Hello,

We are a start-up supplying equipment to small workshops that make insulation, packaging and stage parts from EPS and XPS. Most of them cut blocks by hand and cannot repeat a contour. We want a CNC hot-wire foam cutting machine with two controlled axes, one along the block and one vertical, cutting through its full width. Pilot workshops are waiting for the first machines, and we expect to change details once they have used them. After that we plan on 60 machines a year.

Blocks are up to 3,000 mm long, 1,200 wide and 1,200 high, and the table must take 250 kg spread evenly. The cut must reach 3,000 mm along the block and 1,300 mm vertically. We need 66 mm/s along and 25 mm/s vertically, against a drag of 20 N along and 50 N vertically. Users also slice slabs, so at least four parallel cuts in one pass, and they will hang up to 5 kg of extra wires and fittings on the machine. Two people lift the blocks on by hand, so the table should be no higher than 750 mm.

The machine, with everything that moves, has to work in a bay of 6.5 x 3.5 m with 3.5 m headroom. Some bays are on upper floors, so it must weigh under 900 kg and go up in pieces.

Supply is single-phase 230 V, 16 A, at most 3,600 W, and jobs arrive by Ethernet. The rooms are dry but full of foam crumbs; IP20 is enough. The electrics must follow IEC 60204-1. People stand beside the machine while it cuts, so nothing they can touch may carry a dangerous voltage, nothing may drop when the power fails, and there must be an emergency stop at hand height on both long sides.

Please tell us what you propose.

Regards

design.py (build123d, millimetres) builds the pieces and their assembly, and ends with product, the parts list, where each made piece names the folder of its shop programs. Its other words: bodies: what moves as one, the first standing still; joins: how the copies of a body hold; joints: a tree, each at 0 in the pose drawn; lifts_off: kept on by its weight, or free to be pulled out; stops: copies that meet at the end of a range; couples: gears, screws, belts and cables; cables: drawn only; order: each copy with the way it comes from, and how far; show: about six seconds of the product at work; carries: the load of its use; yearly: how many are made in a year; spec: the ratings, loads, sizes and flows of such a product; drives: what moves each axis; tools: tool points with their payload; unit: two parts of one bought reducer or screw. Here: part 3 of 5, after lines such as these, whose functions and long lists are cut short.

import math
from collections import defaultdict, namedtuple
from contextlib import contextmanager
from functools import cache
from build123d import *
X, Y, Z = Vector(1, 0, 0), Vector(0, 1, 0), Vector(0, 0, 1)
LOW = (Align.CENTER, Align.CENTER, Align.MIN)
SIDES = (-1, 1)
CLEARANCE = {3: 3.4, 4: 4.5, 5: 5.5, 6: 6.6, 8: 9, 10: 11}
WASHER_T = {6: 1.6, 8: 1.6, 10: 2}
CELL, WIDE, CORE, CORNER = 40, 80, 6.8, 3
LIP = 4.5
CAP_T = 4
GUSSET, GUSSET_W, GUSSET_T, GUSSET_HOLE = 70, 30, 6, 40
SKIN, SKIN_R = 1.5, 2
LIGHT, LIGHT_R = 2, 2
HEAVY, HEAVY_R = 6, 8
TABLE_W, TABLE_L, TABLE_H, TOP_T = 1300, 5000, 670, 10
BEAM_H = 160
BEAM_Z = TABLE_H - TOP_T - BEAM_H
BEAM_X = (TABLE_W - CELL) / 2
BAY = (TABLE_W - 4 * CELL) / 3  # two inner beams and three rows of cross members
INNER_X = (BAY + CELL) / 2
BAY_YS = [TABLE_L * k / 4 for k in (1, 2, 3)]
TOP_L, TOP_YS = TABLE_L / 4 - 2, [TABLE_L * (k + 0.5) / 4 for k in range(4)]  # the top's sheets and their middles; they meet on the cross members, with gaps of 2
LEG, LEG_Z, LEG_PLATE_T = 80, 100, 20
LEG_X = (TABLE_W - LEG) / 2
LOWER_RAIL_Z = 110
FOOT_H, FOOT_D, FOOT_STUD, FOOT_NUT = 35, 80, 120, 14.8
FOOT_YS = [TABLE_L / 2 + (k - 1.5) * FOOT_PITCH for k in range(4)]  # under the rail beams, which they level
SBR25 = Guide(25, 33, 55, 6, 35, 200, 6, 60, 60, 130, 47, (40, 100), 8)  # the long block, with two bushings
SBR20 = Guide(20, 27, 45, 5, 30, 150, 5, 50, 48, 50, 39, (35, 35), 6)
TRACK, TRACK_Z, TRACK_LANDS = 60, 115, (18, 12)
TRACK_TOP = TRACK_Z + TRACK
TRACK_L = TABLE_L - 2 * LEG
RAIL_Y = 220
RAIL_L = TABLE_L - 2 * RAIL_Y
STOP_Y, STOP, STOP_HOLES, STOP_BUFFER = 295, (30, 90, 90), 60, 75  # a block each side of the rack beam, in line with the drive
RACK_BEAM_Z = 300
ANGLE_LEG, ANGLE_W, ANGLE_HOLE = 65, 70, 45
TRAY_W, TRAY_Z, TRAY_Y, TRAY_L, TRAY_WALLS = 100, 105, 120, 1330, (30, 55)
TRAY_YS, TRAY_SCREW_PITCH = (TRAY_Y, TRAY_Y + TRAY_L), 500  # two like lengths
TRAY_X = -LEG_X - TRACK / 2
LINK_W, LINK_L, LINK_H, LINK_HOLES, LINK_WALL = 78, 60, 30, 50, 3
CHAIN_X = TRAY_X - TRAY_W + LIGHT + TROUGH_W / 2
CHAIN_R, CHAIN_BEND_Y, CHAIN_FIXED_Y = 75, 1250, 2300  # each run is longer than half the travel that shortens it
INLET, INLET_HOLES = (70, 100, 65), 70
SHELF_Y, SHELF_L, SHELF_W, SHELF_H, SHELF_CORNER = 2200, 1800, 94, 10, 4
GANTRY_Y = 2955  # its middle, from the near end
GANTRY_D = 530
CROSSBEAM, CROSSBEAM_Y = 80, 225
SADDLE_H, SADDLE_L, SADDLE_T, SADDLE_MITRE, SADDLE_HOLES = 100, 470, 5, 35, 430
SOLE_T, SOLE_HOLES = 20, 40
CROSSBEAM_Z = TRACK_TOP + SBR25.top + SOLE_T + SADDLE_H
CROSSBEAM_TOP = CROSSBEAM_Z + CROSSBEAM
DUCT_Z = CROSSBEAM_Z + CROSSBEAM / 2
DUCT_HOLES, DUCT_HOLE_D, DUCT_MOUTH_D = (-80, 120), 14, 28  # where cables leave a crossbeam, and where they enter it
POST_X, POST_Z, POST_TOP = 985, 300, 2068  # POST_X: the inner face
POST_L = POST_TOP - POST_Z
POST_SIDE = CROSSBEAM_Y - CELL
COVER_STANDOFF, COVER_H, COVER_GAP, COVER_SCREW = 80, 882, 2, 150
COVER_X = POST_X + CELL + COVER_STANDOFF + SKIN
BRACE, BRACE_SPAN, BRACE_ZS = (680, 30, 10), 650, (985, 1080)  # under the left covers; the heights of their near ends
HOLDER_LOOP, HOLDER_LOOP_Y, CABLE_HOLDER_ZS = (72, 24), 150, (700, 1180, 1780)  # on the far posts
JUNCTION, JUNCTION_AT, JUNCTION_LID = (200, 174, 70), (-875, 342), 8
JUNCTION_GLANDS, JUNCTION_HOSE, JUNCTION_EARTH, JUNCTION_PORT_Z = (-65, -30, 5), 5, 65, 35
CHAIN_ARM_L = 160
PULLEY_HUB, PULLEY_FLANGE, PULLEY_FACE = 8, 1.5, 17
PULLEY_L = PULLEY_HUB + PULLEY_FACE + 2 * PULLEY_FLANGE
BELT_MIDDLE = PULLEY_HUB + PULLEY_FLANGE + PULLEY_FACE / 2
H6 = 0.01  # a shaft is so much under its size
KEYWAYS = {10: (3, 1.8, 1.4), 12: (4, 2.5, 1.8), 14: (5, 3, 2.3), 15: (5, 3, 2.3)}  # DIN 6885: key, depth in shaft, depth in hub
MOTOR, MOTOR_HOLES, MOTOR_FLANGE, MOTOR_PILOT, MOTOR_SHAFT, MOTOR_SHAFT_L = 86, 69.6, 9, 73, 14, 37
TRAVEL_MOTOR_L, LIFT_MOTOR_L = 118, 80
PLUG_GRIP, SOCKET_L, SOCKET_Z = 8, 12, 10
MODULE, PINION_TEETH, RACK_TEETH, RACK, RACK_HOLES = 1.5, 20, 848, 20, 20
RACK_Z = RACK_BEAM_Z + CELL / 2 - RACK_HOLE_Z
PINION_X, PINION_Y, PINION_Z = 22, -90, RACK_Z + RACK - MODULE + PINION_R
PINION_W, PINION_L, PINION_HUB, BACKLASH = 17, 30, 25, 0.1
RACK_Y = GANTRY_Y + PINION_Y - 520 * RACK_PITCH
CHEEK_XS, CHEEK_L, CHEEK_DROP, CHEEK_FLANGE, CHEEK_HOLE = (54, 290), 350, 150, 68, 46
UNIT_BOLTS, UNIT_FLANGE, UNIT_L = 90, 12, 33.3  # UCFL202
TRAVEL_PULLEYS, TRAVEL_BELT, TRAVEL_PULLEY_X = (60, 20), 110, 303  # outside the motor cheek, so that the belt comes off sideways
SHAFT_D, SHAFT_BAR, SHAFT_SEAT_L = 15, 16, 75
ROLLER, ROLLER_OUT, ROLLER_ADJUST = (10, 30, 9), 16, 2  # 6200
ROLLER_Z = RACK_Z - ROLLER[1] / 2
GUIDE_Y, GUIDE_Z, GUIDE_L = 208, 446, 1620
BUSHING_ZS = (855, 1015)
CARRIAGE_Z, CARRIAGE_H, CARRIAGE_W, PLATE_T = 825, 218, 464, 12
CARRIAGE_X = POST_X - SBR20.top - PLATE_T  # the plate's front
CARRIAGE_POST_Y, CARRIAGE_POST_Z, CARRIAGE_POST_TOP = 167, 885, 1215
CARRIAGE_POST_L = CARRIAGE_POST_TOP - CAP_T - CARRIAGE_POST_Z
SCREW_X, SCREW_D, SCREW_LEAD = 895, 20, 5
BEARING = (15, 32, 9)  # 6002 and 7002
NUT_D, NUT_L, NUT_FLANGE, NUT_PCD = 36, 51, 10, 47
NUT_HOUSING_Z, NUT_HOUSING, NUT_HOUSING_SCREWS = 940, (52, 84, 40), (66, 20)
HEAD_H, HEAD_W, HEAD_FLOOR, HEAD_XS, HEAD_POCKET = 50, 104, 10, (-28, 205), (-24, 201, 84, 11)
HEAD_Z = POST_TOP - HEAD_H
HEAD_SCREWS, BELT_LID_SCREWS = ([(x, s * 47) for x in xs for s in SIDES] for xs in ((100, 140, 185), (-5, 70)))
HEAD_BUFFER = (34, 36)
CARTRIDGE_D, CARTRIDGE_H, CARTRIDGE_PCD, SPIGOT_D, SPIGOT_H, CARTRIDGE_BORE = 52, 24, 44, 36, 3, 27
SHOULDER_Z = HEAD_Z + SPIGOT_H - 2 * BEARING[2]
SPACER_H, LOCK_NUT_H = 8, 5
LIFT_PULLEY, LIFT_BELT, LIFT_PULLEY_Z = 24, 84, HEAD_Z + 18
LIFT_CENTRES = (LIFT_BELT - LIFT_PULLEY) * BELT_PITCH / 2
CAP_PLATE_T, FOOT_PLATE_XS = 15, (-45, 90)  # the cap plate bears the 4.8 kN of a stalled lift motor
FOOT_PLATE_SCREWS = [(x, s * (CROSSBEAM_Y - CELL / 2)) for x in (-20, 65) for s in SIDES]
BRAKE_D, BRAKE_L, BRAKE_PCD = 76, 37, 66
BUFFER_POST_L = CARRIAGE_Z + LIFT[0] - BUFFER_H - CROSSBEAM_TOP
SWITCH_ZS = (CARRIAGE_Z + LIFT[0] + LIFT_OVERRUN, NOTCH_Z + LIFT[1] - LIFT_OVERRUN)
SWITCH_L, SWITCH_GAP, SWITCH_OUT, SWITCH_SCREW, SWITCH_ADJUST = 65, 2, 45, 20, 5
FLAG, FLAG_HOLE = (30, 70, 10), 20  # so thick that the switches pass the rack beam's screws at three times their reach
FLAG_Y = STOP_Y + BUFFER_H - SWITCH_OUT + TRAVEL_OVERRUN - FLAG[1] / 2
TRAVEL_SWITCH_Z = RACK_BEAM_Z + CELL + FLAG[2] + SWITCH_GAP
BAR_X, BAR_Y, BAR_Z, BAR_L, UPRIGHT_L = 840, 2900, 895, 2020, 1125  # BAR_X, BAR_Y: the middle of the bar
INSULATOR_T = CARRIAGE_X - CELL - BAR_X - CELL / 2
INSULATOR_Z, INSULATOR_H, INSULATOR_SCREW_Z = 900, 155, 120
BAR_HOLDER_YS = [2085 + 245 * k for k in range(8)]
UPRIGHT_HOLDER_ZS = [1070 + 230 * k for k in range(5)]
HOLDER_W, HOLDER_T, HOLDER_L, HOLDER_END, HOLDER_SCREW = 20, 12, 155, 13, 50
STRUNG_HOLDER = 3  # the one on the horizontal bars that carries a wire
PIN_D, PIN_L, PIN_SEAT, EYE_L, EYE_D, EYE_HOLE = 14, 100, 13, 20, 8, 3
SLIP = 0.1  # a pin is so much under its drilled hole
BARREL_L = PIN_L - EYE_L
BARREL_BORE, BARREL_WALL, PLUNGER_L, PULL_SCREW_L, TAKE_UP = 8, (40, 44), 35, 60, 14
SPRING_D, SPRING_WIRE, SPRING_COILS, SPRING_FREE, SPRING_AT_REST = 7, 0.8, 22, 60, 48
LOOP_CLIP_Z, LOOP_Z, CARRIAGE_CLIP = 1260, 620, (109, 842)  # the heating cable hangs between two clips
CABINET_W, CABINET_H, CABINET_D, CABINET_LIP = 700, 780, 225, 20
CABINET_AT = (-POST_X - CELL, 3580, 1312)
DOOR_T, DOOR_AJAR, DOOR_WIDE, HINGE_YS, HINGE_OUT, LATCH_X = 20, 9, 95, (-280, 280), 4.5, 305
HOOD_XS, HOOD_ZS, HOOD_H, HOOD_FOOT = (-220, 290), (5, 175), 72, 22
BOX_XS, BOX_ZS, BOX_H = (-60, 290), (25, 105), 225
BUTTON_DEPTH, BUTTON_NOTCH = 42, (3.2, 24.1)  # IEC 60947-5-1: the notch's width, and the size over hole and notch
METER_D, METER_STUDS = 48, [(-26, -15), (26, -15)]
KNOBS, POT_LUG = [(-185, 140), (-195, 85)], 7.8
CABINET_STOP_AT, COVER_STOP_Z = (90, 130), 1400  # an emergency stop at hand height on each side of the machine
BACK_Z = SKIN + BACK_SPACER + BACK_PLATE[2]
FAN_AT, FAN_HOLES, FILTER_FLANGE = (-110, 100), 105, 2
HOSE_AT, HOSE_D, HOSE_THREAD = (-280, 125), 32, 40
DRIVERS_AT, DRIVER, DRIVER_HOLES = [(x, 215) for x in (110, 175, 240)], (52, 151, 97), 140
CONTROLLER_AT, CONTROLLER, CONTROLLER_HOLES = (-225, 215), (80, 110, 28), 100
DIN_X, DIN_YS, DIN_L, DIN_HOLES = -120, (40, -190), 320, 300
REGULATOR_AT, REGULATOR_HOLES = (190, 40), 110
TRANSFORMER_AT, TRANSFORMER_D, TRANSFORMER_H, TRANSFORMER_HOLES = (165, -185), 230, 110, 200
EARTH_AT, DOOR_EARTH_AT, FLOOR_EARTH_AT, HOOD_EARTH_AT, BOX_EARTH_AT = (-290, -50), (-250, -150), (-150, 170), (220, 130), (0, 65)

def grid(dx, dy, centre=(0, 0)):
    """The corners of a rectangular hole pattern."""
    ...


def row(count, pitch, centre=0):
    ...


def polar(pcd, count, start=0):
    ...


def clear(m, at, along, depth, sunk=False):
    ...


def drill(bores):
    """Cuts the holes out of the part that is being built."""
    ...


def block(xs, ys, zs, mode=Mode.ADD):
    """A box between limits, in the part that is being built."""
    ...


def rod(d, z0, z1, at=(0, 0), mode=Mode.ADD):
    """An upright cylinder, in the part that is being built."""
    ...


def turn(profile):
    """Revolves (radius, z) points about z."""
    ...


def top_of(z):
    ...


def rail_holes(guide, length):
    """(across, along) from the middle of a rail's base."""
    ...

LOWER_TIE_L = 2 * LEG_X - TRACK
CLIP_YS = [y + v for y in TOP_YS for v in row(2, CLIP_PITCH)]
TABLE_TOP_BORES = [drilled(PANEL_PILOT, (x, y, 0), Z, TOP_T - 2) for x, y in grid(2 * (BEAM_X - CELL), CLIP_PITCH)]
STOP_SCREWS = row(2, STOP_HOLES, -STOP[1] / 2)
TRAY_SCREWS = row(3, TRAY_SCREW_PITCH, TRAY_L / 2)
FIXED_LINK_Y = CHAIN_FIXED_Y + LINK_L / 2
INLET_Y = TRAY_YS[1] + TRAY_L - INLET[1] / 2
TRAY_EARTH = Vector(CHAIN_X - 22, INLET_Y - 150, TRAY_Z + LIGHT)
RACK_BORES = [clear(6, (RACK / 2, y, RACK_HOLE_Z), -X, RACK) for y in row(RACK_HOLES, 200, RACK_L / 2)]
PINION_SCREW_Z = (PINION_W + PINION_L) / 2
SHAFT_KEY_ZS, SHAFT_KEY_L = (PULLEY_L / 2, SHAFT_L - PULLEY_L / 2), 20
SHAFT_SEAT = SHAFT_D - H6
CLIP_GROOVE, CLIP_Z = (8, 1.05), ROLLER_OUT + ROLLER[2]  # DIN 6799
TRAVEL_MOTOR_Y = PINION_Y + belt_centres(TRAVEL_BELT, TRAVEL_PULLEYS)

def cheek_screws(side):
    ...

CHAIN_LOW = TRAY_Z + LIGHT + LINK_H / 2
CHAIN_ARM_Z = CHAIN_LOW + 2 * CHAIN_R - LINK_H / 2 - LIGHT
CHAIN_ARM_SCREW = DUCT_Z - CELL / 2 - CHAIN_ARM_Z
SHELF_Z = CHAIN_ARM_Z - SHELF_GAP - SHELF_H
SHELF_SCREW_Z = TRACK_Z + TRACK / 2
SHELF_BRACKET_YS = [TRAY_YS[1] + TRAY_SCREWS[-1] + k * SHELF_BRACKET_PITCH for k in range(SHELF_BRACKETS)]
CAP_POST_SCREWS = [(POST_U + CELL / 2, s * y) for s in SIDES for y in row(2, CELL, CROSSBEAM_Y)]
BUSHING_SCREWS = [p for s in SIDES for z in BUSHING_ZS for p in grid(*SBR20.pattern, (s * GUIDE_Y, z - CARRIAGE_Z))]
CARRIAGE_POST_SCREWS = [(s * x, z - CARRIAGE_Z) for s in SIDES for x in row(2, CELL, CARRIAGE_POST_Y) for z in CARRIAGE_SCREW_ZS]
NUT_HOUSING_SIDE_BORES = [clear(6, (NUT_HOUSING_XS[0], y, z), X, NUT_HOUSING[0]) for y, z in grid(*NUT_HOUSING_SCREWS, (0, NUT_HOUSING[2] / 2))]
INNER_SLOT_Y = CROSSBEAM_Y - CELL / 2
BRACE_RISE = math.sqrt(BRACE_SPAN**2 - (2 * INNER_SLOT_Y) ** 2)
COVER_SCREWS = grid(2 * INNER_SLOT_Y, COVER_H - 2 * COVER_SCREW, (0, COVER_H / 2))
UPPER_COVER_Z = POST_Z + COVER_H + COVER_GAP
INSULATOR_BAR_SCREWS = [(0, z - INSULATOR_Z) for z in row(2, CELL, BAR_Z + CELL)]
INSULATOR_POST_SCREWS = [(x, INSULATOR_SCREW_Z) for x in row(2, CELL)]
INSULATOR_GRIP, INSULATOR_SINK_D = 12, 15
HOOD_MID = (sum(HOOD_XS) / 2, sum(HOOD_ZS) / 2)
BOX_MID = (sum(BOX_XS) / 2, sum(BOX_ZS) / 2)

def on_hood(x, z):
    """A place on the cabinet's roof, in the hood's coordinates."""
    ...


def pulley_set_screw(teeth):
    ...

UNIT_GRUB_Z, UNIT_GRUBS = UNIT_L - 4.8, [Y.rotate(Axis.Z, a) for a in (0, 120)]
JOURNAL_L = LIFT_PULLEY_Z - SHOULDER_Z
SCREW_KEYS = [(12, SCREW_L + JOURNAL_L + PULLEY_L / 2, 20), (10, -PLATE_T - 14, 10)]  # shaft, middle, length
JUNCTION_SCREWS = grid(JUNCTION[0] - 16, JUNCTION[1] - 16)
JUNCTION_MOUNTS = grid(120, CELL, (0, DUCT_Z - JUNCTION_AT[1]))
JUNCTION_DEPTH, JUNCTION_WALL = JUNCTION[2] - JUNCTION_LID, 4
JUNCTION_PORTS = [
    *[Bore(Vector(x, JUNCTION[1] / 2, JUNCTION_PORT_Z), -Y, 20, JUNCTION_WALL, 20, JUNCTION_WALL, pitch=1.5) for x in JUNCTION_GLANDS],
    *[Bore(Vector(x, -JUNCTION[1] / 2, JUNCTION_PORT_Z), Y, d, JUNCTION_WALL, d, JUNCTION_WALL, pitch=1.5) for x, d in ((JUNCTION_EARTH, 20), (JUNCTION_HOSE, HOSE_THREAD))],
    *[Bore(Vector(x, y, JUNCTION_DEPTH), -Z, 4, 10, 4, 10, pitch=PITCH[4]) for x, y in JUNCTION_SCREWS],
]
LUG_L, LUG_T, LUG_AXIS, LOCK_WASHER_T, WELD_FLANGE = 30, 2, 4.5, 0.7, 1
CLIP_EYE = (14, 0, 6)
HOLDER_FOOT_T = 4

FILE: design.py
def make_latch_spindle():
    with BuildPart() as spindle:
        rod(10, -DOOR_T - SKIN, 4.1)
        rod(14, 4.1, 6)
        block((-4, 4), (-4, 4), (6, 12))
    return spindle.part


def make_latch_tongue():
    """Open, it points down; a quarter turn brings it behind the cabinet's lip, which its bevel draws in."""
    with BuildPart() as tongue:
        with BuildSketch(top_of(-DOOR_T - SKIN)), Locations((0, -13)):
            SlotOverall(44, 18, rotation=90)
        extrude(amount=-3)
        chamfer(tongue.edges().group_by(Axis.Z)[-1], 3.5, 2, reference=tongue.faces().sort_by(Axis.Z)[-1])
    return tongue.part


def make_weld_stud():
    with BuildPart() as pin:
        rod(7.5, 0, WELD_FLANGE)
        rod(6, WELD_FLANGE, 12)
    return pin.part


def panel_key():
    """The key on a 22 mm bush, which lies in the notch of its hole."""
    block((-1.5, 1.5), (10, 12.5), (-SKIN, 0))


def make_button(head):
    """A 22 mm panel button; the emergency stop has the 40 mm mushroom."""
    with BuildPart() as button:
        rod(22, -20, 0)
        panel_key()
        block((-5, 5), (-9, 9), (-BUTTON_DEPTH, -20))
        rod(29.5, 0, 11)
        rod(18, 11, 20 if head > 30 else 12)
        if head > 30:
            turn([(0, 20), (head / 2, 20), (head / 2, 31), (head / 2 - 4, 36), (8, 39), (0, 39)])
    return button.part


def make_meter():
    with BuildPart() as meter:
        block((-32, 32), (-24, 32), (0, 10))
        block((-28, 28), (-4, 28), (9, 10), Mode.SUBTRACT)
        rod(METER_D, -34, 0)
        for at in METER_STUDS:
            rod(3, -10, 0, at)
        for x in row(2, 20):
            rod(4, -42, -34, (x, 0))
    return meter.part


def make_potentiometer():
    with BuildPart() as pot:
        rod(17, -SKIN - 9, -SKIN)
        block((POT_LUG - 0.6, POT_LUG + 0.6), (-1, 1), (-SKIN, 0))
        rod(7, -SKIN, 5)
        rod(6, 5, 18)
    return pot.part


def make_knob():
    with BuildPart() as knob:
        turn([(0, 18), (0, 22), (11, 22), (14, 6), (14, 3), (7, 3), (7, 6), (2.994, 6), (2.994, 18)])
    return knob.part


def make_main_switch():
    """The contact block lies behind the wall, its bush through it."""
    with BuildPart() as switch:
        block((-24, 24), (-24, 24), (-SKIN - 60, -SKIN))
        rod(22, -SKIN, 7)
        panel_key()
        rod(6, 7, 25)
    return switch.part


def make_main_handle():
    with BuildPart() as handle:
        rod(48, 7.5, 12)
        block((-22, 22), (-7, 7), (12, 32))
        rod(5.99, 7.5, 25, mode=Mode.SUBTRACT)
    return handle.part


def terminal_row(xs, ys, top):
    """Screw pockets of a row of terminals."""
    for x in xs:
        for y in ys:
            rod(5, top - 3, top, (x, y), Mode.SUBTRACT)


def make_driver():
    w, length, high = DRIVER
    with BuildPart() as driver:
        block((-w / 2, w / 2), (-length / 2, length / 2), (0, 3))
        block((-w / 2, 6), (-62, 62), (3, high - 12))
        block((-w / 2 + 4, -w / 2 + 18), (-58, 58), (high - 12, high))
        for y in row(11, 12):
            block((6, w / 2), (y - 1, y + 1), (3, high - 12))
        terminal_row([11 - w / 2], row(12, 9), high)
        drill([clear(4, (0, y, 0), Z, 3) for y in row(2, DRIVER_HOLES)])
    return driver.part


def make_controller():
    w, length, high = CONTROLLER
    with BuildPart() as controller:
        block((-w / 2, w / 2), (-length / 2, length / 2), (0, 3))
        block((-w / 2, w / 2), (-44, 44), (3, high - 8))
        block((w / 2 - 14, w / 2 - 5), (-20, 20), (high - 8, high))
        block((-28, -12), (-40, -24), (high - 8, high))
        drill([clear(4, (0, y, 0), Z, 3) for y in row(2, CONTROLLER_HOLES)])
    return controller.part


def make_transformer():
    r = TRANSFORMER_D / 2
    with BuildPart() as transformer:
        turn([(0, 0), (r, 0), (r, TRANSFORMER_H), (35, TRANSFORMER_H), (35, TRANSFORMER_H - 15), (0, TRANSFORMER_H - 15)])
        fillet(transformer.edges().filter_by(GeomType.CIRCLE).group_by(Axis.Z)[-1], 12)
        block((-45, 45), (62, 88), (TRANSFORMER_H, TRANSFORMER_H + 15))
        terminal_row(row(4, 22), [75], TRANSFORMER_H + 15)
        Box(TRANSFORMER_D + 10, TRANSFORMER_D + 10, 3, align=LOW)
        drill([clear(6, (x, y, 0), Z, 3) for x, y in grid(TRANSFORMER_HOLES, TRANSFORMER_HOLES)])
    return transformer.part


def make_regulator():
    with BuildPart() as regulator:
        block((-62, 62), (-40, 40), (0, 3))
        for x in row(9, 11):
            block((x - 1, x + 1), (-40, 40), (3, 44))
        block((-45, 45), (-40, 40), (44, 50))
        block((-23, 23), (-30, 30), (50, 75))
        terminal_row(row(2, 26), row(2, 44), 75)
        drill([clear(4, (x, 0, 0), Z, 3) for x in row(2, REGULATOR_HOLES)])
    return regulator.part


def make_din_rail():
    """EN 60715, 35 x 7.5, along x."""
    with BuildPart() as rail:
        with BuildSketch(Plane.YZ):
            half = [(13.5, 0), (13.5, 6.5), (17.5, 6.5), (17.5, 7.5), (12.5, 7.5), (12.5, 1)]
            Polygon(*[(-u, v) for u, v in half[::-1]], *half, align=None)
        extrude(amount=DIN_L / 2, both=True)
        drill([clear(4, (x, 0, 0), Z, 1) for x in row(2, DIN_HOLES)])
    return rail.part


def make_din_unit(w, length, high, poles):
    """A module that clips over the rail's flanges."""
    with BuildPart() as unit:
        block((-w / 2, w / 2), (-length / 2, length / 2), (3, high - 16))
        block((-w / 2, w / 2), (-length / 4, length / 4), (high - 16, high))
        block((-w, w), (-16, 16), (0, 7.5), Mode.SUBTRACT)
        block((-w, w), (-17.5, 17.5), (6.5, 7.5), Mode.SUBTRACT)
        terminal_row(row(poles, w / poles), row(2, 0.75 * length), high - 16)
    return unit.part


def make_fan_frame():
    with BuildPart() as frame:
        with BuildSketch():
            RectangleRounded(120, 120, 6)
            Circle(57.8, mode=Mode.SUBTRACT)
            with Locations(*grid(FAN_HOLES, FAN_HOLES)):
                Circle(CLEARANCE[4] / 2, mode=Mode.SUBTRACT)
        extrude(amount=25)
        rod(42, 0, 3.4)
        for size in ((117, 5), (5, 117)):
            Box(*size, 3.4, align=LOW)
    return frame.part


def make_fan_filter():
    """Its flange lies on z = 0; the mat under its snap-off cover is drawn solid."""
    with BuildPart() as guard:
        with BuildSketch():
            RectangleRounded(120, 120, 6)
            with Locations(*grid(FAN_HOLES, FAN_HOLES)):
                Circle(CLEARANCE[4] / 2, mode=Mode.SUBTRACT)
        extrude(amount=FILTER_FLANGE)
        rod(118, 0, 12)
    return guard.part


def make_fan_rotor():
    with BuildPart() as rotor:
        rod(42, 3.4, 24)
        with Locations((0, 0, 14)), PolarLocations(37, 7):
            Box(36, 22, 1.2, rotation=(40, 0, 0))
    return rotor.part


# ---------------------------------------------------------------- Where each copy stands, and the order of assembly

places, bodies, joins, order = defaultdict(list), defaultdict(list), [], []
frames, movers, benches, slotted_bars = [Plane.XY], ["table"], [order], []
group_count = defaultdict(int)
SlottedBar = namedtuple("SlottedBar", "plane size body nuts")


@contextmanager
def pushed(stack, item):
    stack.append(item)
    yield
    stack.pop()


def frame(place):
    """What follows is placed in these coordinates."""
    return pushed(frames, Plane(frames[-1].location * place))


def moving(body):
    return pushed(movers, body)


def seat(origin, z=Z, x=None):
    return Plane(origin, x_dir=x, z_dir=z).location


def listed(vector):
    return [round(v, 4) + 0.0 for v in vector]


def where(point):
    return frames[-1].from_local_coords(Vector(point))


def heading(way):
    return (where(way) - frames[-1].origin).normalized()


def copy_of(piece, place, body=None):
    places[piece].append(frames[-1].location * place)
    name = f"{piece}-{len(places[piece])}"
    bodies[body or movers[-1]].append(name)
    return name


def step(copies, way=Z, travel=50, **how):
    """The first piece on a bench is only laid down."""
    benches[-1].append({"put": copies, **(how or ({"from": listed(heading(way)), "travel": travel} if benches[-1] else {}))})
    return copies


def put(piece, place, way=Z, travel=50, body=None, **how):
    return step([copy_of(piece, place, body)], way, travel, **how)[0]


def put_all(piece, spots, way=Z, travel=50):
    return step([copy_of(piece, place) for place in spots], way, travel)


@contextmanager
def group(name, way=Z, travel=50):
    """Built aside, then put in as one."""
    group_count[name] += 1
    title, steps = f"{name} {group_count[name]}", []
    with pushed(benches, steps):
        yield
    first = not benches[-1]
    benches[-1].append({"group": title, "steps": steps})
    benches[-1].append({"put": ["@" + title], **({} if first else {"from": listed(heading(way)), "travel": travel})})


def slotted_bar(piece, size, place, way=Z, travel=50):
    """A profile goes in with its slot nuts, which are slid in from its end."""
    plane, nuts = Plane(frames[-1].location * place), []
    with group(piece.lower(), way, travel):
        name = put(piece, place)
        benches[-1].append({"put": nuts, "from": listed(plane.z_dir), "travel": size[2] + CELL})
    slotted_bars.append(SlottedBar(plane, size, movers[-1], nuts))
    return name


def slot_nut(m, mouth, out):
    """A nut behind the lips of the slot that opens at this point."""
    point, way = where(Vector(mouth) - out * LIP), heading(out)
    for bar in slotted_bars:
        u, v, along = bar.plane.to_local_coords(point)
        if abs(u) < bar.size[0] / 2 and abs(v) < bar.size[1] / 2 and 0 < along < bar.size[2]:
            with pushed(frames, Plane.XY):
                bar.nuts.append(copy_of(f"Slot nut M{m}", seat(point, way, bar.plane.z_dir), bar.body))
            return
    raise ValueError(f"no slot at {point}")


def screws(kind, m, length, heads, out, grip=None, travel=None):
    """Screws with their heads at these points; with a grip, they go through so much into slot nuts."""
    for head in heads if grip else ():
        slot_nut(m, Vector(head) - out * grip, out)
    return put_all(f"{kind} screw M{m}x{length}", [seat(head, out) for head in heads], out, travel or length + 2)


def tapping_screws(heads, out, travel=12, piece="Tapping screw"):
    put_all(piece, [seat(head, out) for head in heads], out, travel)


def nuts(size, faces, out, travel=20, kind="Nut"):
    return put_all(f"{kind} M{size}", [seat(face, out) for face in faces], out, travel)


def washers(m, faces, out):
    """Gives the places of the heads or nuts that bear on them."""
    put_all(f"Washer M{m}", [seat(face, out) for face in faces], out, 20)
    return [Vector(face) + out * WASHER_T[m] for face in faces]


def corner_bracket(corner, a, b, tapped_leg=False):
    """Its legs lie along a and b; the one along a may sit on tapped holes."""
    with frame(seat(corner, b, a)):
        put("Corner bracket", Location(), X + Z, 20)
        screws("Cap", 8, 16, [(GUSSET_HOLE, 0, GUSSET_T)], Z, None if tapped_leg else GUSSET_T, GUSSET)
        screws("Cap", 8, 16, [(GUSSET_T, 0, GUSSET_HOLE)], X, GUSSET_T, GUSSET)


def end_cap(w, bar, place):
    with frame(place):
        joins.append([put(f"End cap 40x{w}", Location(), Z, 15), bar, "press"])


def fit_foot(x, y, under):
    with group("foot", -Z, FOOT_STUD):
        step([copy_of("Foot pad", Pos(x, y, 0)), copy_of("Foot stud", Pos(x, y, 0))])
        nuts(16, [(x, y, under - FOOT_NUT)], Z, FOOT_STUD)


def fit_plug(piece, socket, out):
    """socket: the middle of its end."""
    put(piece, seat(Vector(socket) - out * PLUG_GRIP, out), out, PLUG_GRIP + 2)


def fit_panel_button(piece, place):
    with frame(place):
        put(piece, Location())
        nuts("22x1", [(0, 0, -SKIN)], -Z, 50)


def fit_earth_lug(z):
    """The lock washer bites through the coat."""
    put("Earth lock washer", Pos(0, 0, z), Z, 20)
    put("Earth lug", Pos(0, 0, z + LOCK_WASHER_T), Z, 20)
    return [(0, 0, z + LOCK_WASHER_T + LUG_T)]


def fit_earth_screw(place, in_slot=True):
    with frame(place):
        screws("Button", 6, 12 if in_slot else 10, fit_earth_lug(0), Z, (LOCK_WASHER_T + LUG_T) * in_slot)


def fit_earth_stud(sheet, place):
    with frame(place):
        joins.append([put("Earth stud", Location()), sheet, "weld"])
        nuts(6, fit_earth_lug(WELD_FLANGE), Z)


# ---------------------------------------------------------------- Table and track

TURNED = Location((0, TABLE_L, 0), (0, 0, 180))
BOTH_WAYS = (Location(), TURNED)
MID_SLOT_Z = BEAM_Z + 2.5 * CELL
TABLE_EARTH = seat((TRAY_X, INLET_Y + 120, TRACK_Z + TRACK / 2), -X, -Y)  # lug and lead lie along the beam, below the bushings' way

def build_end_frame():
    y, rail_top = CELL / 2, LOWER_RAIL_Z + WIDE
    slotted_bar("Lower end rail", (WIDE, CELL, TABLE_W - 2 * LEG), seat((LEG - TABLE_W / 2, y, LOWER_RAIL_Z + CELL), X, Z))
    slotted_bar("Middle post", (WIDE, CELL, BEAM_Z - rail_top), Pos(0, y, rail_top))
    for s in SIDES:
        corner_bracket((s * CELL, y, rail_top), s * X, Z)
    for s in SIDES:
        with group("standing leg", s * X), frame(Pos(s * LEG_X, LEG / 2, 0)):
            slotted_bar("Leg", (LEG, LEG, BEAM_Z - LEG_Z), Pos(0, 0, LEG_Z))
            put("Leg plate", Pos(0, 0, LEG_Z - LEG_PLATE_T), -Z)
            screws("Sunk", 8, 35, [(u, v, LEG_Z - LEG_PLATE_T) for u, v in grid(CELL, CELL)], -Z)
            fit_foot(0, 0, LEG_Z - LEG_PLATE_T)
        corner_bracket((s * (LEG_X - LEG / 2), y, rail_top), -s * X, Z)
    slotted_bar("End rail", (BEAM_H, CELL, TABLE_W - 2 * CELL), seat((CELL - TABLE_W / 2, y, BEAM_Z + BEAM_H / 2), X, Z))
    for s in SIDES:
        corner_bracket((s * CELL, y, BEAM_Z), s * X, -Z)
        corner_bracket((s * (LEG_X - LEG / 2), y, BEAM_Z), -s * X, -Z)


def build_track():
    """The fitter clocks the first rail straight and the second parallel to it before their screws are tight."""
    mid = TRACK_Z + TRACK / 2
    with group("end frame"):
        build_end_frame()
    for way in BOTH_WAYS:
        with frame(way), group("track", X):
            place = seat((LEG_X, TABLE_L - LEG, mid), -Y, X)
            if way is TURNED:
                slotted_bar("Rail beam", (TRACK, TRACK, TRACK_L), place)
            else:
                put("Rail beam", place)
            for y in FOOT_YS:
                fit_foot(LEG_X, y, TRACK_Z)
            put("Travel rail", Pos(LEG_X, TABLE_L / 2, TRACK_TOP))
            screws("Cap", 6, 16, [(LEG_X + u, TABLE_L / 2 + v, TRACK_TOP + SBR25.base_t) for u, v in rail_holes(SBR25, RAIL_L)], Z)
    for y in BAY_YS:
        with group("tie", Z, 100):
            put("Lower tie", seat((-LOWER_TIE_L / 2, y, mid), X, Z))
            put("Rack prop", Pos(0, y, mid + CELL / 2))
            screws("Sunk", 8, 60, [(0, y, mid - CELL / 2)], -Z)
        for s in SIDES:
            screws("Sunk", 8, 80, [(s * (LEG_X + TRACK / 2), y, mid)], s * X)
    slotted_bar("Rack beam", (CELL, CELL, TABLE_L - 2 * CELL), seat((0, CELL, RACK_BEAM_Z + CELL / 2), Y, Z), Y)
    screws("Sunk", 8, 60, [(0, y, RACK_BEAM_Z + CELL) for y in BAY_YS], Z)
    with frame(TURNED), group("end frame", -Y):
        build_end_frame()
    with moving("gantry"):
        for s, travel in ((-1, GANTRY_Y - CROSSBEAM_Y - RAIL_Y), (1, TABLE_L - RAIL_Y - GANTRY_Y - CROSSBEAM_Y)):
            put_all("Travel bushing", [Pos(t * LEG_X, GANTRY_Y + s * CROSSBEAM_Y, TRACK_TOP) for t in SIDES], s * Y, travel + SBR25.block_l / 2 + 2)
    for way in BOTH_WAYS:
        with frame(way):
            for x in [x for s in SIDES for x in row(2, CELL, s * LEG_X)]:
                corner_bracket((x, LEG, TRACK_TOP), Y, Z, tapped_leg=True)
            with frame(seat((0, CELL, RACK_BEAM_Z), -Z, Y)):
                put("Rack beam bracket", Location(), X + Z, 20)
                screws("Cap", 8, 16, [(ANGLE_HOLE, 0, HEAVY)], Z, HEAVY)
                screws("Cap", 8, 16, [(HEAVY, y, ANGLE_HOLE) for y in row(2, CELL)], X, HEAVY)
            put("Switch flag", Pos(0, FLAG_Y, RACK_BEAM_Z + CELL))
            screws("Cap", 6, 20, [(0, FLAG_Y - FLAG_HOLE, RACK_BEAM_Z + CELL + FLAG[2])], Z, FLAG[2])
    with frame(Pos((CELL + RACK) / 2, RACK_Y, RACK_Z)):
        put("Rack", Location(), X, 30)
        screws("Cap", 6, 30, [b.at for b in RACK_BORES], X, RACK)
    for way in BOTH_WAYS:
        for s in SIDES:
            with frame(way * Pos(s * (CELL + STOP[0]) / 2, STOP_Y, RACK_BEAM_Z)):
                put("End stop", Location(), s * X)
                screws("Cap", 8, 40, [(s * STOP[0] / 2, y, CELL / 2) for y in STOP_SCREWS], s * X, STOP[0])
                put("Buffer", seat((0, 0, STOP_BUFFER), Y), Y, 15)


def build_tray():
    floor = TRAY_Z + LIGHT
    put("Chain tray", Pos(TRAY_X, TRAY_YS[0], TRAY_Z), -X)
    with group("tray", -X):
        put("Chain tray", Pos(TRAY_X, TRAY_YS[1], TRAY_Z))
        with frame(seat(TRAY_EARTH, Z, Y)):
            screws("Button", 6, 12, [(0, 0, -LIGHT)], -Z)
            nuts(6, fit_earth_lug(0), Z)
        fit_link(CHAIN_X, FIXED_LINK_Y, floor)
        put("Mains inlet", Pos(CHAIN_X, INLET_Y, floor), Z, 80)
        screws("Button", 5, 12, [(CHAIN_X, y, TRAY_Z) for y in row(2, INLET_HOLES, INLET_Y)], -Z)
    screws("Button", 6, 12, [(TRAY_X - LIGHT, y + v, TRACK_Z + TRACK / 2) for y in TRAY_YS for v in TRAY_SCREWS if y + v not in SHELF_BRACKET_YS], -X, LIGHT)
    fit_earth_screw(TABLE_EARTH)
    put("Energy chain", Pos(CHAIN_X, CHAIN_BEND_Y + CHAIN_R, CHAIN_LOW + CHAIN_R), body="chain bend")


def fit_shelf():
    """The first bracket lies on the tray's flange and shares its last screw; the coat is masked round the holes, which earth the shelf."""
    seats = [Vector(TRAY_X - LIGHT * (k == 0), y, SHELF_SCREW_Z) for k, y in enumerate(SHELF_BRACKET_YS)]
    with group("shelf", -X, TRAY_W + 10):
        shelf = put("Chain shelf", Pos(CHAIN_X, SHELF_Y, SHELF_Z))
        for at in seats:  # four spot welds each, in a jig; they leave the floor smooth
            joins.append([put("Shelf bracket", Pos(at), -Z), shelf, "weld"])
    first, *others = (at - X * LIGHT for at in seats)
    screws("Cap", 6, 14, [first], -X, 2 * LIGHT)
    screws("Button", 6, 12, others, -X, LIGHT)


def fit_link(x, y, floor):
    put("Chain end link", Pos(x, y, floor))
    screws("Button", 5, 12, [(u, y, floor + LINK_WALL) for u in row(2, LINK_HOLES, x)], Z, travel=LINK_H + 12)
    nuts(5, [(u, y, floor - LIGHT) for u in row(2, LINK_HOLES, x)], -Z, kind="Insert nut")


def build_table_top():
    mid, top = BEAM_Z + BEAM_H / 2, TABLE_H - TOP_T
    for s in SIDES:
        with group("capped beam", s * X):
            beam = slotted_bar("Long beam", (BEAM_H, CELL, TABLE_L - 2 * CAP_T), seat((s * BEAM_X, CAP_T, mid), Y, Z))
            for y, way in ((CAP_T, -Y), (TABLE_L - CAP_T, Y)):
                end_cap(BEAM_H, beam, seat((s * BEAM_X, y, mid), way, Z))
        slotted_bar("Inner beam", (BEAM_H, CELL, TABLE_L - 2 * CELL), seat((s * INNER_X, CELL, mid), Y, Z), Z, BEAM_H + 10)
    for way in BOTH_WAYS:
        for s in SIDES:
            with frame(way):
                corner_bracket((s * BEAM_X, LEG, BEAM_Z), Y, -Z)
                corner_bracket((s * (BEAM_X - CELL / 2), CELL, MID_SLOT_Z), -s * X, Y)
                for t in SIDES:
                    corner_bracket((s * INNER_X + t * CELL / 2, CELL, MID_SLOT_Z), t * X, Y)
    for y in BAY_YS:
        for x in row(3, BAY + CELL):
            slotted_bar("Cross member", (WIDE, CELL, BAY), seat((x - BAY / 2, y, top - CELL), X, Z), Z, 90)
            for s in SIDES:
                corner_bracket((x + s * BAY / 2, y + s * CELL / 2, MID_SLOT_Z), -s * X, s * Y)
    for s in SIDES:
        face = s * (BEAM_X - CELL / 2)
        put_all("Top clip", [seat((face, y, top), -s * X, -Z) for y in CLIP_YS], -s * X)
        screws("Button", 6, 12, [(face - s * LIGHT, y, top - CELL / 2) for y in CLIP_YS], -s * X, LIGHT, 50)
    put_all("Table top", [Pos(0, y, top) for y in TOP_YS])
    tapping_screws([b.at + (0, y, top - LIGHT) for y in TOP_YS for b in TABLE_TOP_BORES], -Z, 200, "Panel screw")


# ---------------------------------------------------------------- Gantry, in coordinates about its middle

def lock_pulley(teeth, bore):
    """Its set screw, like every other one, goes in with thread-locking compound."""
    m, length = pulley_set_screw(teeth)
    screws("Set", m, length, [(0, (bore - H6) / 2 + length, PULLEY_HUB / 2)], Y, travel=length + 4)


def fit_pulley(piece, teeth, bore, place, body):
    with frame(place), moving(body):
        put(piece, Location(), Z, 40)
        lock_pulley(teeth, bore)


def fit_belt(drive, teeth, place, belt_place, rotor):
    """The belt is looped round the motor's pulley and goes on with it, over the driven pulley's open side; then the motor is drawn back."""
    with group("belted pulley", Plane(place).z_dir, 40):
        put(f"{drive} motor pulley", place, body=rotor)
        put(f"{drive} belt", belt_place, in_place="wound")
    with frame(place), moving(rotor):
        lock_pulley(teeth, MOTOR_SHAFT)


def fit_motor(piece, rotor, body_l, wall, length, along):
    """About its flange, behind a wall of this thickness; the nut bars lie along the belt."""
    step([copy_of(piece, Location()), copy_of(f"{piece} shaft", Location(), rotor)], -Z)
    put_all("Nut bar", [seat(Z.cross(along) * v + Z * wall, Z, along) for v in row(2, MOTOR_HOLES)])
    screws("Cap", 6, length, [(x, y, -MOTOR_FLANGE) for x, y in grid(MOTOR_HOLES, MOTOR_HOLES)], -Z, travel=TRAVEL_MOTOR_L + length)
    fit_plug("Motor plug", (0, MOTOR / 2 + SOCKET_L, SOCKET_Z - body_l), Y)


def fit_key(size, length, d, z, body):
    put(f"Key {size}x{length}", Pos(d / 2 - KEYWAYS[d][1], 0, z), X, size + 1, body)


# Both units and the motor lie between the cheeks
UNIT_SEATS = [seat((CHEEK_XS[0] + HEAVY, PINION_Y, PINION_Z), X, Y), seat((CHEEK_XS[1], PINION_Y, PINION_Z), -X, Y)]


def fit_bearing_unit(place):
    """A spanner holds the bolts' heads from below, behind the pulley."""
    with frame(place):
        step([copy_of("Bearing unit housing", Location()), copy_of("Bearing unit ring", Location(), "pinion")])
        screws("Hex", 10, 35, [(u, 0, -HEAVY) for u in row(2, UNIT_BOLTS)], -Z)
        nuts(10, washers(10, [(u, 0, UNIT_FLANGE) for u in row(2, UNIT_BOLTS)], Z), Z, kind="Insert nut")


def lock_bearing_unit(place):
    with frame(place), moving("pinion"):
        for way in UNIT_GRUBS:
            screws("Set", 6, 6, [Z * UNIT_GRUB_Z + way * (SHAFT_SEAT / 2 + 6)], way)


def build_travel_drive():
    near, far = CHEEK_XS
    shaft = seat((PINION_X, PINION_Y, PINION_Z), X, -Z)
    put("Pinion cheek", Pos(near, 0, CROSSBEAM_TOP))
    fit_bearing_unit(UNIT_SEATS[0])
    put("Pinion shaft", shaft, X, SHAFT_SEAT_L, "pinion")
    with group("motor cheek", X, SHAFT_SEAT_L):
        put("Motor cheek", Pos(far, 0, CROSSBEAM_TOP))
        fit_bearing_unit(UNIT_SEATS[1])
        with frame(seat((far, TRAVEL_MOTOR_Y, PINION_Z), X, Z)):
            fit_motor("Travel motor", "travel rotor", TRAVEL_MOTOR_L, HEAVY, 22, Y)
    for place in UNIT_SEATS:
        lock_bearing_unit(place)
    with frame(shaft), moving("pinion"):
        for z in SHAFT_KEY_ZS:
            fit_key(5, SHAFT_KEY_L, SHAFT_D, z, "pinion")
        put("Pinion", Location(), -Z, PINION_L + 2)
        screws("Set", 5, 6, [(0, SHAFT_SEAT / 2 + 6, PINION_SCREW_Z)], Y)
    fit_pulley("Pinion pulley", TRAVEL_PULLEYS[0], SHAFT_D, seat((TRAVEL_PULLEY_X, PINION_Y, PINION_Z), X, -Z), "pinion")
    belt = seat((TRAVEL_PULLEY_X + BELT_MIDDLE, PINION_Y, PINION_Z), X, Y)
    fit_belt("Travel", TRAVEL_PULLEYS[1], seat((TRAVEL_PULLEY_X, TRAVEL_MOTOR_Y, PINION_Z), X, Z), belt, "travel rotor")


def fit_roller():
    """It is pushed up its slot until the teeth have their backlash, and clamped there."""
    with frame(seat((CHEEK_XS[0], PINION_Y, ROLLER_Z), -X, Z)):
        with group("roller", -X, 40):
            put("Roller pin", Location())
            step([copy_of("Roller inner ring", Pos(0, 0, ROLLER_OUT)), copy_of("Roller outer ring", Pos(0, 0, ROLLER_OUT), "roller")], Z, 15)
            put("Roller clip", Pos(0, 0, CLIP_Z), -X, 15)
        nuts(10, washers(10, [(0, 0, -HEAVY)], -Z), -Z, kind="Insert nut")


def fit_proximity_switch(piece, place, face, grip=None):
    """place: its bracket's; the switch looks along -x, with its face at x = face."""
    with frame(place):
        put("Switch bracket", Location())
        screws("Button", 6, 12, [(SWITCH_SCREW, 0, LIGHT)], Z, grip)
        with group("switch", X, SWITCH_L):
            put(piece, seat((face, 0, SWITCH_OUT), X))
            nuts("12x1", [(LIGHT, 0, SWITCH_OUT)], X, SWITCH_L)
        nuts("12x1", [(0, 0, SWITCH_OUT)], -X, 2 - face)
        fit_plug("Signal plug", (face + SWITCH_L, 0, SWITCH_OUT), X)


def build_gantry_base():
    for s in SIDES:
        for t in SIDES:
            with frame(Pos(t * LEG_X, s * CROSSBEAM_Y, CROSSBEAM_Z - SADDLE_H)):
                put("Sole plate", Pos(0, 0, -SOLE_T))
                screws("Cap", 8, 30, [(x, y, 0) for x, y in grid(*SBR25.pattern)], Z)
                put("Saddle", Location())
                screws("Cap", 8, 22, [(x, y, SADDLE_T) for x, y in grid(SOLE_HOLES, SOLE_HOLES)], Z, travel=SADDLE_H + 20)
        with group("sensing beam"):
            beam = slotted_bar("Crossbeam", (CROSSBEAM, CROSSBEAM, 2 * POST_X), seat((-POST_X, s * CROSSBEAM_Y, DUCT_Z), X, -Z))
            for t in SIDES:
                bushes = put_all("Cable bush", [seat((x, s * CROSSBEAM_Y + t * CROSSBEAM / 2, DUCT_Z), t * Y) for x in DUCT_HOLES], t * Y)
                joins.extend([bush, beam, "press"] for bush in bushes)
            fit_proximity_switch("Travel switch", seat((0, s * GANTRY_D / 2, DUCT_Z), s * Y, Z), TRAVEL_SWITCH_Z - DUCT_Z, LIGHT)
        screws("Cap", 8, 16, [(x, y, CROSSBEAM_Z - SADDLE_T) for t in SIDES for x, y in grid(SADDLE_HOLES, CELL, (t * LEG_X, s * CROSSBEAM_Y))], -Z, SADDLE_T)
    fit_earth_screw(GANTRY_EARTH)
    with group("travel drive", Z, 160):
        build_travel_drive()
    screws("Cap", 8, 16, [(x + u, v, CROSSBEAM_TOP + HEAVY) for x, side in zip(CHEEK_XS, SIDES) for u, v in cheek_screws(side)], Z, HEAVY)
    fit_roller()
    front = -GANTRY_D / 2
    with group("chain arm", -Y):
        put("Chain arm", seat((CHAIN_X, front, CHAIN_ARM_Z), Z, -Y))
        fit_link(CHAIN_X, front - CHAIN_ARM_L + LINK_L / 2, CHAIN_ARM_Z + LIGHT)
    screws("Button", 6, 12, [(x, front - LIGHT, CHAIN_ARM_Z + CHAIN_ARM_SCREW) for x in row(2, LINK_HOLES, CHAIN_X)], -Y, LIGHT)
    with frame(JUNCTION_SEAT):
        with group("junction box"):
            step([copy_of("Junction box", Location()), copy_of("Junction terminals", Pos(0, 0, JUNCTION_WALL))])
            for port in JUNCTION_PORTS[:5]:
                put("Hose elbow" if port.d == HOSE_THREAD else "Cable gland", seat(port.at, -port.along, Z), -port.along, 15)
        screws("Cap", 6, 14, [(x, y, JUNCTION_WALL) for x, y in JUNCTION_MOUNTS], Z, JUNCTION_WALL, JUNCTION[2] + 15)
        put("Junction lid", Pos(0, 0, JUNCTION_DEPTH))
        screws("Cap", 4, 16, [(x, y, JUNCTION[2]) for x, y in JUNCTION_SCREWS], Z)


JUNCTION_SEAT = seat((JUNCTION_AT[0], -GANTRY_D / 2, JUNCTION_AT[1]), -Y, X)
GANTRY_EARTH = seat((JUNCTION_AT[0] + JUNCTION_EARTH, -POST_SIDE, DUCT_Z - CELL / 2), Y, -Z)
CARRIAGE_CLIP_SEAT = seat((CARRIAGE_X + PLATE_T, *CARRIAGE_CLIP), X, -Y)
LOOP_CLIP_SEAT = seat((POST_X + CELL / 2, POST_SIDE, LOOP_CLIP_Z), -Y, X)
POST_OUT = POST_X + CELL
INWARD = dict(z=-X, x=-Y)
FAR = {"right": 1, "left": -1}  # the side of the far post, in each column's coordinates


def fit_cable_clip(place):
    with frame(place):
        put("Cable clip", Location())
        screws("Button", 6, 12, [(0, 0, LUG_T)], Z)


def build_carriage():
    back = CARRIAGE_X + PLATE_T
    plate = Plane((back, 0, CARRIAGE_Z), x_dir=-Y, z_dir=-X)
    put("Carriage plate", plate.location)
    put_all("Lift bushing", [seat((POST_X, s * GUIDE_Y, z), **INWARD) for s in SIDES for z in BUSHING_ZS], X)
    screws("Sunk", 6, 20, [plate.from_local_coords((u, v, PLATE_T)) for u, v in BUSHING_SCREWS], -X)
    for s in SIDES:
        x, y = CARRIAGE_X - CELL / 2, s * CARRIAGE_POST_Y
        post = slotted_bar("Carriage post", (WIDE, CELL, CARRIAGE_POST_L), seat((x, y, CARRIAGE_POST_Z), Z, Y), -X)
        end_cap(WIDE, post, seat((x, y, CARRIAGE_POST_TOP - CAP_T), Z, Y))
    screws("Cap", 8, 22, [plate.from_local_coords((u, v, 0)) for u, v in CARRIAGE_POST_SCREWS], X, PLATE_T)
    fit_cable_clip(CARRIAGE_CLIP_SEAT)


def fit_bearing(kind, z, body, way):
    return step([copy_of(f"{kind} inner ring", Pos(0, 0, z), body), copy_of(f"{kind} outer ring", Pos(0, 0, z))], way)[0]


def build_lift_drive(side):
    """About the screw's axis; the screw hangs from the belt housing."""
    screw, rotor, top = f"{side} screw", f"{side} rotor", SHOULDER_Z + JOURNAL_L + PULLEY_L
    spindle, _ = step([copy_of("Ball screw", Pos(0, 0, CROSSBEAM_Z), screw), copy_of("Ball nut", Pos(0, 0, NUT_HOUSING_Z), "carriages")])
    joins.append([fit_bearing("Foot bearing", CROSSBEAM_Z - BEARING[2], screw, -Z), spindle, "press"])
    with moving("carriages"):
        put("Nut housing", Pos(0, 0, NUT_HOUSING_Z), Z, top - NUT_HOUSING_Z + 5)
        screws("Cap", 6, 20, [(x, y, NUT_HOUSING_Z - NUT_FLANGE) for x, y in polar(NUT_PCD, 4, 45)], -Z)
    with group("screw head", Z, 80):
        put("Bearing cartridge", Pos(0, 0, HEAD_Z - CARTRIDGE_H))
        for k in range(2):
            fit_bearing("Thrust bearing", SHOULDER_Z + k * BEARING[2], screw, Z)
        put("Belt housing", Pos(0, 0, HEAD_Z))
        screws("Cap", 4, 35, [(x, y, HEAD_Z - CARTRIDGE_H) for x, y in polar(CARTRIDGE_PCD, 4, 45)], -Z)  # tightened crosswise, with thread-locking compound
        put("Buffer", seat((*HEAD_BUFFER, HEAD_Z), -Z), -Z, 15)
    put("Bearing spacer", Pos(0, 0, HEAD_Z + SPIGOT_H), Z, 55, screw)
    put("Bearing lock nut", Pos(0, 0, HEAD_Z + SPIGOT_H + SPACER_H), Z, 50, screw)
    d, z, length = SCREW_KEYS[0]
    fit_key(4, length, d, CROSSBEAM_Z + z, screw)
    fit_pulley("Screw pulley", LIFT_PULLEY, d, Pos(0, 0, LIFT_PULLEY_Z), screw)
    with frame(Pos(LIFT_CENTRES, 0, HEAD_Z)):
        fit_motor("Lift motor", rotor, LIFT_MOTOR_L, HEAD_FLOOR, 25, X)
    fit_belt("Lift", LIFT_PULLEY, Pos(LIFT_CENTRES, 0, LIFT_PULLEY_Z), Pos(0, 0, LIFT_PULLEY_Z + BELT_MIDDLE), rotor)


def build_column(side):
    """The right column; the left one is the same, turned half round. Foot plate and head are tightened with the nut run up to each."""
    screw, x = f"{side} screw", POST_X + CELL / 2
    for piece, s, place in (("Switch post", -1, seat((x, -CROSSBEAM_Y, POST_Z), Z, -Y)), ("Plain post", 1, seat((x, CROSSBEAM_Y, POST_TOP), -Z, Y))):
        post = slotted_bar(piece, (WIDE, CELL, POST_L), place, X)
        screws("Cap", 8, 60, washers(8, [(POST_OUT, y, z) for y, z in grid(CELL, CELL, (s * CROSSBEAM_Y, DUCT_Z))], X), X)
        if heading(s * Y).Y > 0:  # the cables cross in the far crossbeam
            joins.append([put("Duct bush", seat((POST_OUT, s * CROSSBEAM_Y, DUCT_Z), X), X), post, "press"])
        with frame(seat((POST_X, s * GUIDE_Y, GUIDE_Z + GUIDE_L / 2), **INWARD)):
            put("Lift rail", Location())
            screws("Cap", 5, 14, [(u, v, SBR20.base_t) for u, v in rail_holes(SBR20, GUIDE_L)], Z)
        foot = Vector(CARRIAGE_X, s * (CROSSBEAM_Y - CELL / 2), CROSSBEAM_TOP)
        slot_nut(8, foot, Z)
        put("Buffer post", Pos(foot), Z, 15)
        put("Buffer", Pos(foot + Z * BUFFER_POST_L), Z, 15)
    with moving("carriages"), group("carriage", Z, POST_TOP - CARRIAGE_Z + 10):
        build_carriage()
    for z in SWITCH_ZS:
        fit_proximity_switch("Lift switch", seat((POST_X, -POST_SIDE, z), Y, X), SWITCH_GAP - SBR20.top)
    with frame(Pos(SCREW_X, 0, 0)):
        under = CROSSBEAM_Z - PLATE_T
        put("Foot plate", Pos(0, 0, under), -Z, 60)
        screws("Cap", 8, 22, [(u, v, under) for u, v in FOOT_PLATE_SCREWS], -Z, PLATE_T)
        with group("lift drive", Z, POST_TOP - POST_Z):
            build_lift_drive(side)
        with moving("carriages"):
            screws("Cap", 6, 60, [Vector(0, 0, NUT_HOUSING_Z) + b.at for b in NUT_HOUSING_SIDE_BORES], -X)
        d, z, length = SCREW_KEYS[1]
        fit_key(3, length, d, CROSSBEAM_Z + z, screw)
        with frame(seat((0, 0, under), -Z, X)):
            step([copy_of("Brake body", Location()), copy_of("Brake rotor", Location(), screw)], Z, 40)
            screws("Cap", 4, 45, [(u, v, BRAKE_L) for u, v in polar(BRAKE_PCD, 3)], Z)
            fit_plug("Signal plug", (0, BRAKE_D / 2 + SOCKET_L, BRAKE_L - SOCKET_Z), Y)
        put("Cap plate", Pos(0, 0, POST_TOP))
        screws("Sunk", 8, 35, [(u, v, POST_TOP + CAP_PLATE_T) for u, v in CAP_POST_SCREWS], Z)
        screws("Button", 5, 25, [(u, v, POST_TOP + CAP_PLATE_T) for u, v in HEAD_SCREWS], Z)
        put("Belt lid", Pos(0, 0, POST_TOP))
        screws("Button", 5, 12, [(u, v, POST_TOP + LIGHT) for u, v in BELT_LID_SCREWS], Z)
    fit_cable_clip(LOOP_CLIP_SEAT)
    feet = [Vector(POST_OUT, FAR[side] * INNER_SLOT_Y, z) for z in CABLE_HOLDER_ZS]
    put_all("Cable holder", [seat(foot, X, -FAR[side] * Y) for foot in feet], X)
    screws("Cap", 6, 14, [foot + X * HOLDER_FOOT_T for foot in feet], X, HOLDER_FOOT_T)


def fit_braces():
    """They take the cabinet's overhang; their screws are tightened with the cabinet hung and the column set parallel to the right one."""
    for z, s in zip(BRACE_ZS, SIDES):
        near, far = Vector(POST_OUT, INNER_SLOT_Y, z), Vector(POST_OUT, -INNER_SLOT_Y, z + s * BRACE_RISE)
        put("Column brace", seat((near + far) / 2, X, far - near), X)
        screws("Cap", 8, 22, washers(8, [end + X * BRACE[2] for end in (near, far)], X), X, BRACE[2] + WASHER_T[8])


def fit_covers(side):
    for piece, z in (("Column cover", POST_Z), ("Ported cover" if side == "left" else "Stop cover", UPPER_COVER_Z)):
        feet = [Vector(POST_OUT, y, z + v) for y, v in COVER_SCREWS]
        for foot in feet:
            slot_nut(6, foot, X)
        put_all("Cover stand-off", [seat(foot, X) for foot in feet], X, 15)
        if piece == "Stop cover":
            with group("cover", X, 100):
                put(piece, Pos(COVER_X, 0, z))
                fit_panel_button("Emergency stop", seat((COVER_X, 0, COVER_STOP_Z), X, Y))
        else:
            put(piece, Pos(COVER_X, 0, z), X, 100)
        screws("Button", 6, 12, [foot + X * (COVER_STANDOFF + SKIN) for foot in feet], X)


# ---------------------------------------------------------------- Wire frames

BAR_LUG = Vector(BAR_X + CELL / 2, CARRIAGE_CLIP[0] - CLIP_EYE[0], BAR_Z + 1.5 * CELL)
UPRIGHT_PIN_Y = BAR_Y - GANTRY_Y + CELL / 2 - HOLDER_SCREW
BAR_PIN_Z = BAR_Z + WIDE - CELL / 2 + HOLDER_SCREW


def fit_holder(place, sprung, strung):
    """In the leg's coordinates; a strung wire draws the eye out against its spring."""
    with frame(place):
        with group("holder"):
            put("Holder leg", Location())
            if sprung:
                with group("sprung pin", Z, 15), frame(Pos(0, 0, HOLDER_T)):
                    drawn = TAKE_UP * strung
                    head = BARREL_WALL[0] - SPRING_AT_REST + drawn
                    put("Spring barrel", Location())
                    put("Wire eye", Pos(0, 0, BARREL_L + drawn), Z, PLUNGER_L + 2)
                    put("Strung spring" if strung else "Idle spring", Pos(0, 0, head), -Z, BARREL_L)
                    screws("Cap", 4, PULL_SCREW_L, [(0, 0, head)], -Z, travel=PIN_L)  # it sets the pull, and compound locks it
            else:
                put("Anchor pin", Pos(0, 0, HOLDER_T), Z, 15)
            screws("Set", 5, 6, [(-(PIN_SEAT - SLIP) / 2 - 6, 0, HOLDER_T / 2)], -X)
        screws("Cap", 6, 22, [(HOLDER_SCREW, 0, HOLDER_T)], Z, HOLDER_T)

def build_wire_frame(s):
    """s: 1 on the right, -1 on the left."""
    x, y, top, inward = s * BAR_X, BAR_Y - GANTRY_Y, BAR_Z + WIDE, -s * X
    face = s * (BAR_X - CELL / 2)
    with group("wire frame", inward, 40):
        bar = slotted_bar("Wire bar", (WIDE, CELL, BAR_L - 2 * CAP_T), seat((x, y - BAR_L / 2 + CAP_T, BAR_Z + CELL), Y, Z))
        for t in SIDES:
            end_cap(WIDE, bar, seat((x, y + t * (BAR_L / 2 - CAP_T), BAR_Z + CELL), t * Y, Z))
        bar = slotted_bar("Upright bar", (WIDE, CELL, UPRIGHT_L), seat((x, y, top), Z, Y))
        end_cap(WIDE, bar, seat((x, y, top + UPRIGHT_L), Z, Y))
        screws("Cap", 8, 100, washers(8, [(x, v, BAR_Z) for v in row(2, CELL, y)], -Z), -Z)
        # This screw stops the upright's holders level with those of the bar, so that no wire can be set to meet the table
        screws("Button", 6, 12, washers(6, [(face, UPRIGHT_PIN_Y + HOLDER_SCREW, BAR_PIN_Z - HOLDER_W)], inward), inward, WASHER_T[6])
        for k, v in enumerate(BAR_HOLDER_YS):
            fit_holder(seat((face, v - GANTRY_Y, BAR_PIN_Z), inward, -Z), s > 0, k == STRUNG_HOLDER)
        for z in UPRIGHT_HOLDER_ZS:
            fit_holder(seat((face, UPRIGHT_PIN_Y, z), inward, Y), s > 0, True)
        with frame(Rot(0, 0, 90 - 90 * s)):
            put("Heating lug", seat(BAR_LUG, X, -Z), X)
            screws("Button", 6, 12, [BAR_LUG + X * LUG_T], X, LUG_T)
            for t in SIDES:
                with frame(seat((CARRIAGE_X - CELL, t * CARRIAGE_POST_Y, INSULATOR_Z), **INWARD)):
                    put("Insulator", Location(), -Z)
                    screws("Cap", 8, 16, [(u, v, INSULATOR_T - GUSSET_T) for u, v in INSULATOR_BAR_SCREWS], -Z, GUSSET_T, 40)
    for t in SIDES:
        screws("Cap", 8, 22, [(s * (CARRIAGE_X - CELL - INSULATOR_GRIP), t * CARRIAGE_POST_Y + u, INSULATOR_Z + v) for u, v in INSULATOR_POST_SCREWS], inward, INSULATOR_GRIP, 40)


def string_wires():
    stations = {len(BAR_HOLDER_YS) + k: Pos(-TAKE_UP / 2, UPRIGHT_PIN_Y, z) for k, z in enumerate(UPRIGHT_HOLDER_ZS)}
    stations[STRUNG_HOLDER] = Location((-TAKE_UP / 2, BAR_HOLDER_YS[STRUNG_HOLDER] - GANTRY_Y, BAR_PIN_Z), (90, 0, 0))
    for k, place in stations.items():
        wire = put("Hot wire", place, in_place="tied")
        joins.extend([wire, f"{piece}-{k + 1}", "linked"] for piece in ("Anchor pin", "Wire eye"))


# ---------------------------------------------------------------- Cabinet

ARM_SLOT = (-POST_X - CELL / 2, GANTRY_Y + GANTRY_D / 2)  # in the far face of the left column
CABINET_SEAT = seat(CABINET_AT, **INWARD)
HINGE_AT = Vector(-CABINET_W / 2 - HINGE_OUT, 0, CABINET_D)
DOOR_SWING = Pos(HINGE_AT) * Rot(0, -DOOR_AJAR, 0) * Pos(-HINGE_AT)
DOOR_SEAT = DOOR_SWING * Pos(0, 0, CABINET_D + DOOR_T)
ROOF_Y = CABINET_H / 2
HOOD_SEAT = seat((HOOD_MID[0], ROOF_Y + HOOD_H, HOOD_MID[1]), Y, X)
BOX_SEAT = Pos(BOX_MID[0], ROOF_Y + HOOD_H + BOX_H / 2, BOX_ZS[1])
# Each touchable part has an earth lug of its own; the barrel points along x
PLATE_EARTH = Pos(*EARTH_AT, BACK_Z)
DOOR_EARTH = DOOR_SEAT * seat((*DOOR_EARTH_AT, -SKIN), -Z, -X)
FLOOR_EARTH = seat((FLOOR_EARTH_AT[0], SKIN - ROOF_Y, FLOOR_EARTH_AT[1]), Y, X)
HOOD_EARTH = seat((*on_hood(*HOOD_EARTH_AT), -SKIN), -Z, -X)
BOX_EARTH = seat((BOX_EARTH_AT[0] - BOX_MID[0], BOX_H / 2 - SKIN, BOX_EARTH_AT[1] - BOX_ZS[1]), -Y, X)
# Width, length, height, poles; the middle
DIN_UNITS = {
    "Breaker": ((36, 80, 75, 2), (-235, DIN_YS[0])),
    "Contactor": ((45, 78, 86, 4), (-185, DIN_YS[0])),
    "Safety relay": ((22.5, 99, 114, 3), (-140, DIN_YS[0])),
    "Terminal block": ((120, 50, 47, 12), (-55, DIN_YS[0])),
    "Motor supply": ((85.5, 125, 129, 4), (-160, DIN_YS[1])),
    "Control supply": ((40, 125, 114, 4), (-75, DIN_YS[1])),
    "Current transformer": ((52, 85, 58, 2), (-10, DIN_YS[1])),
}
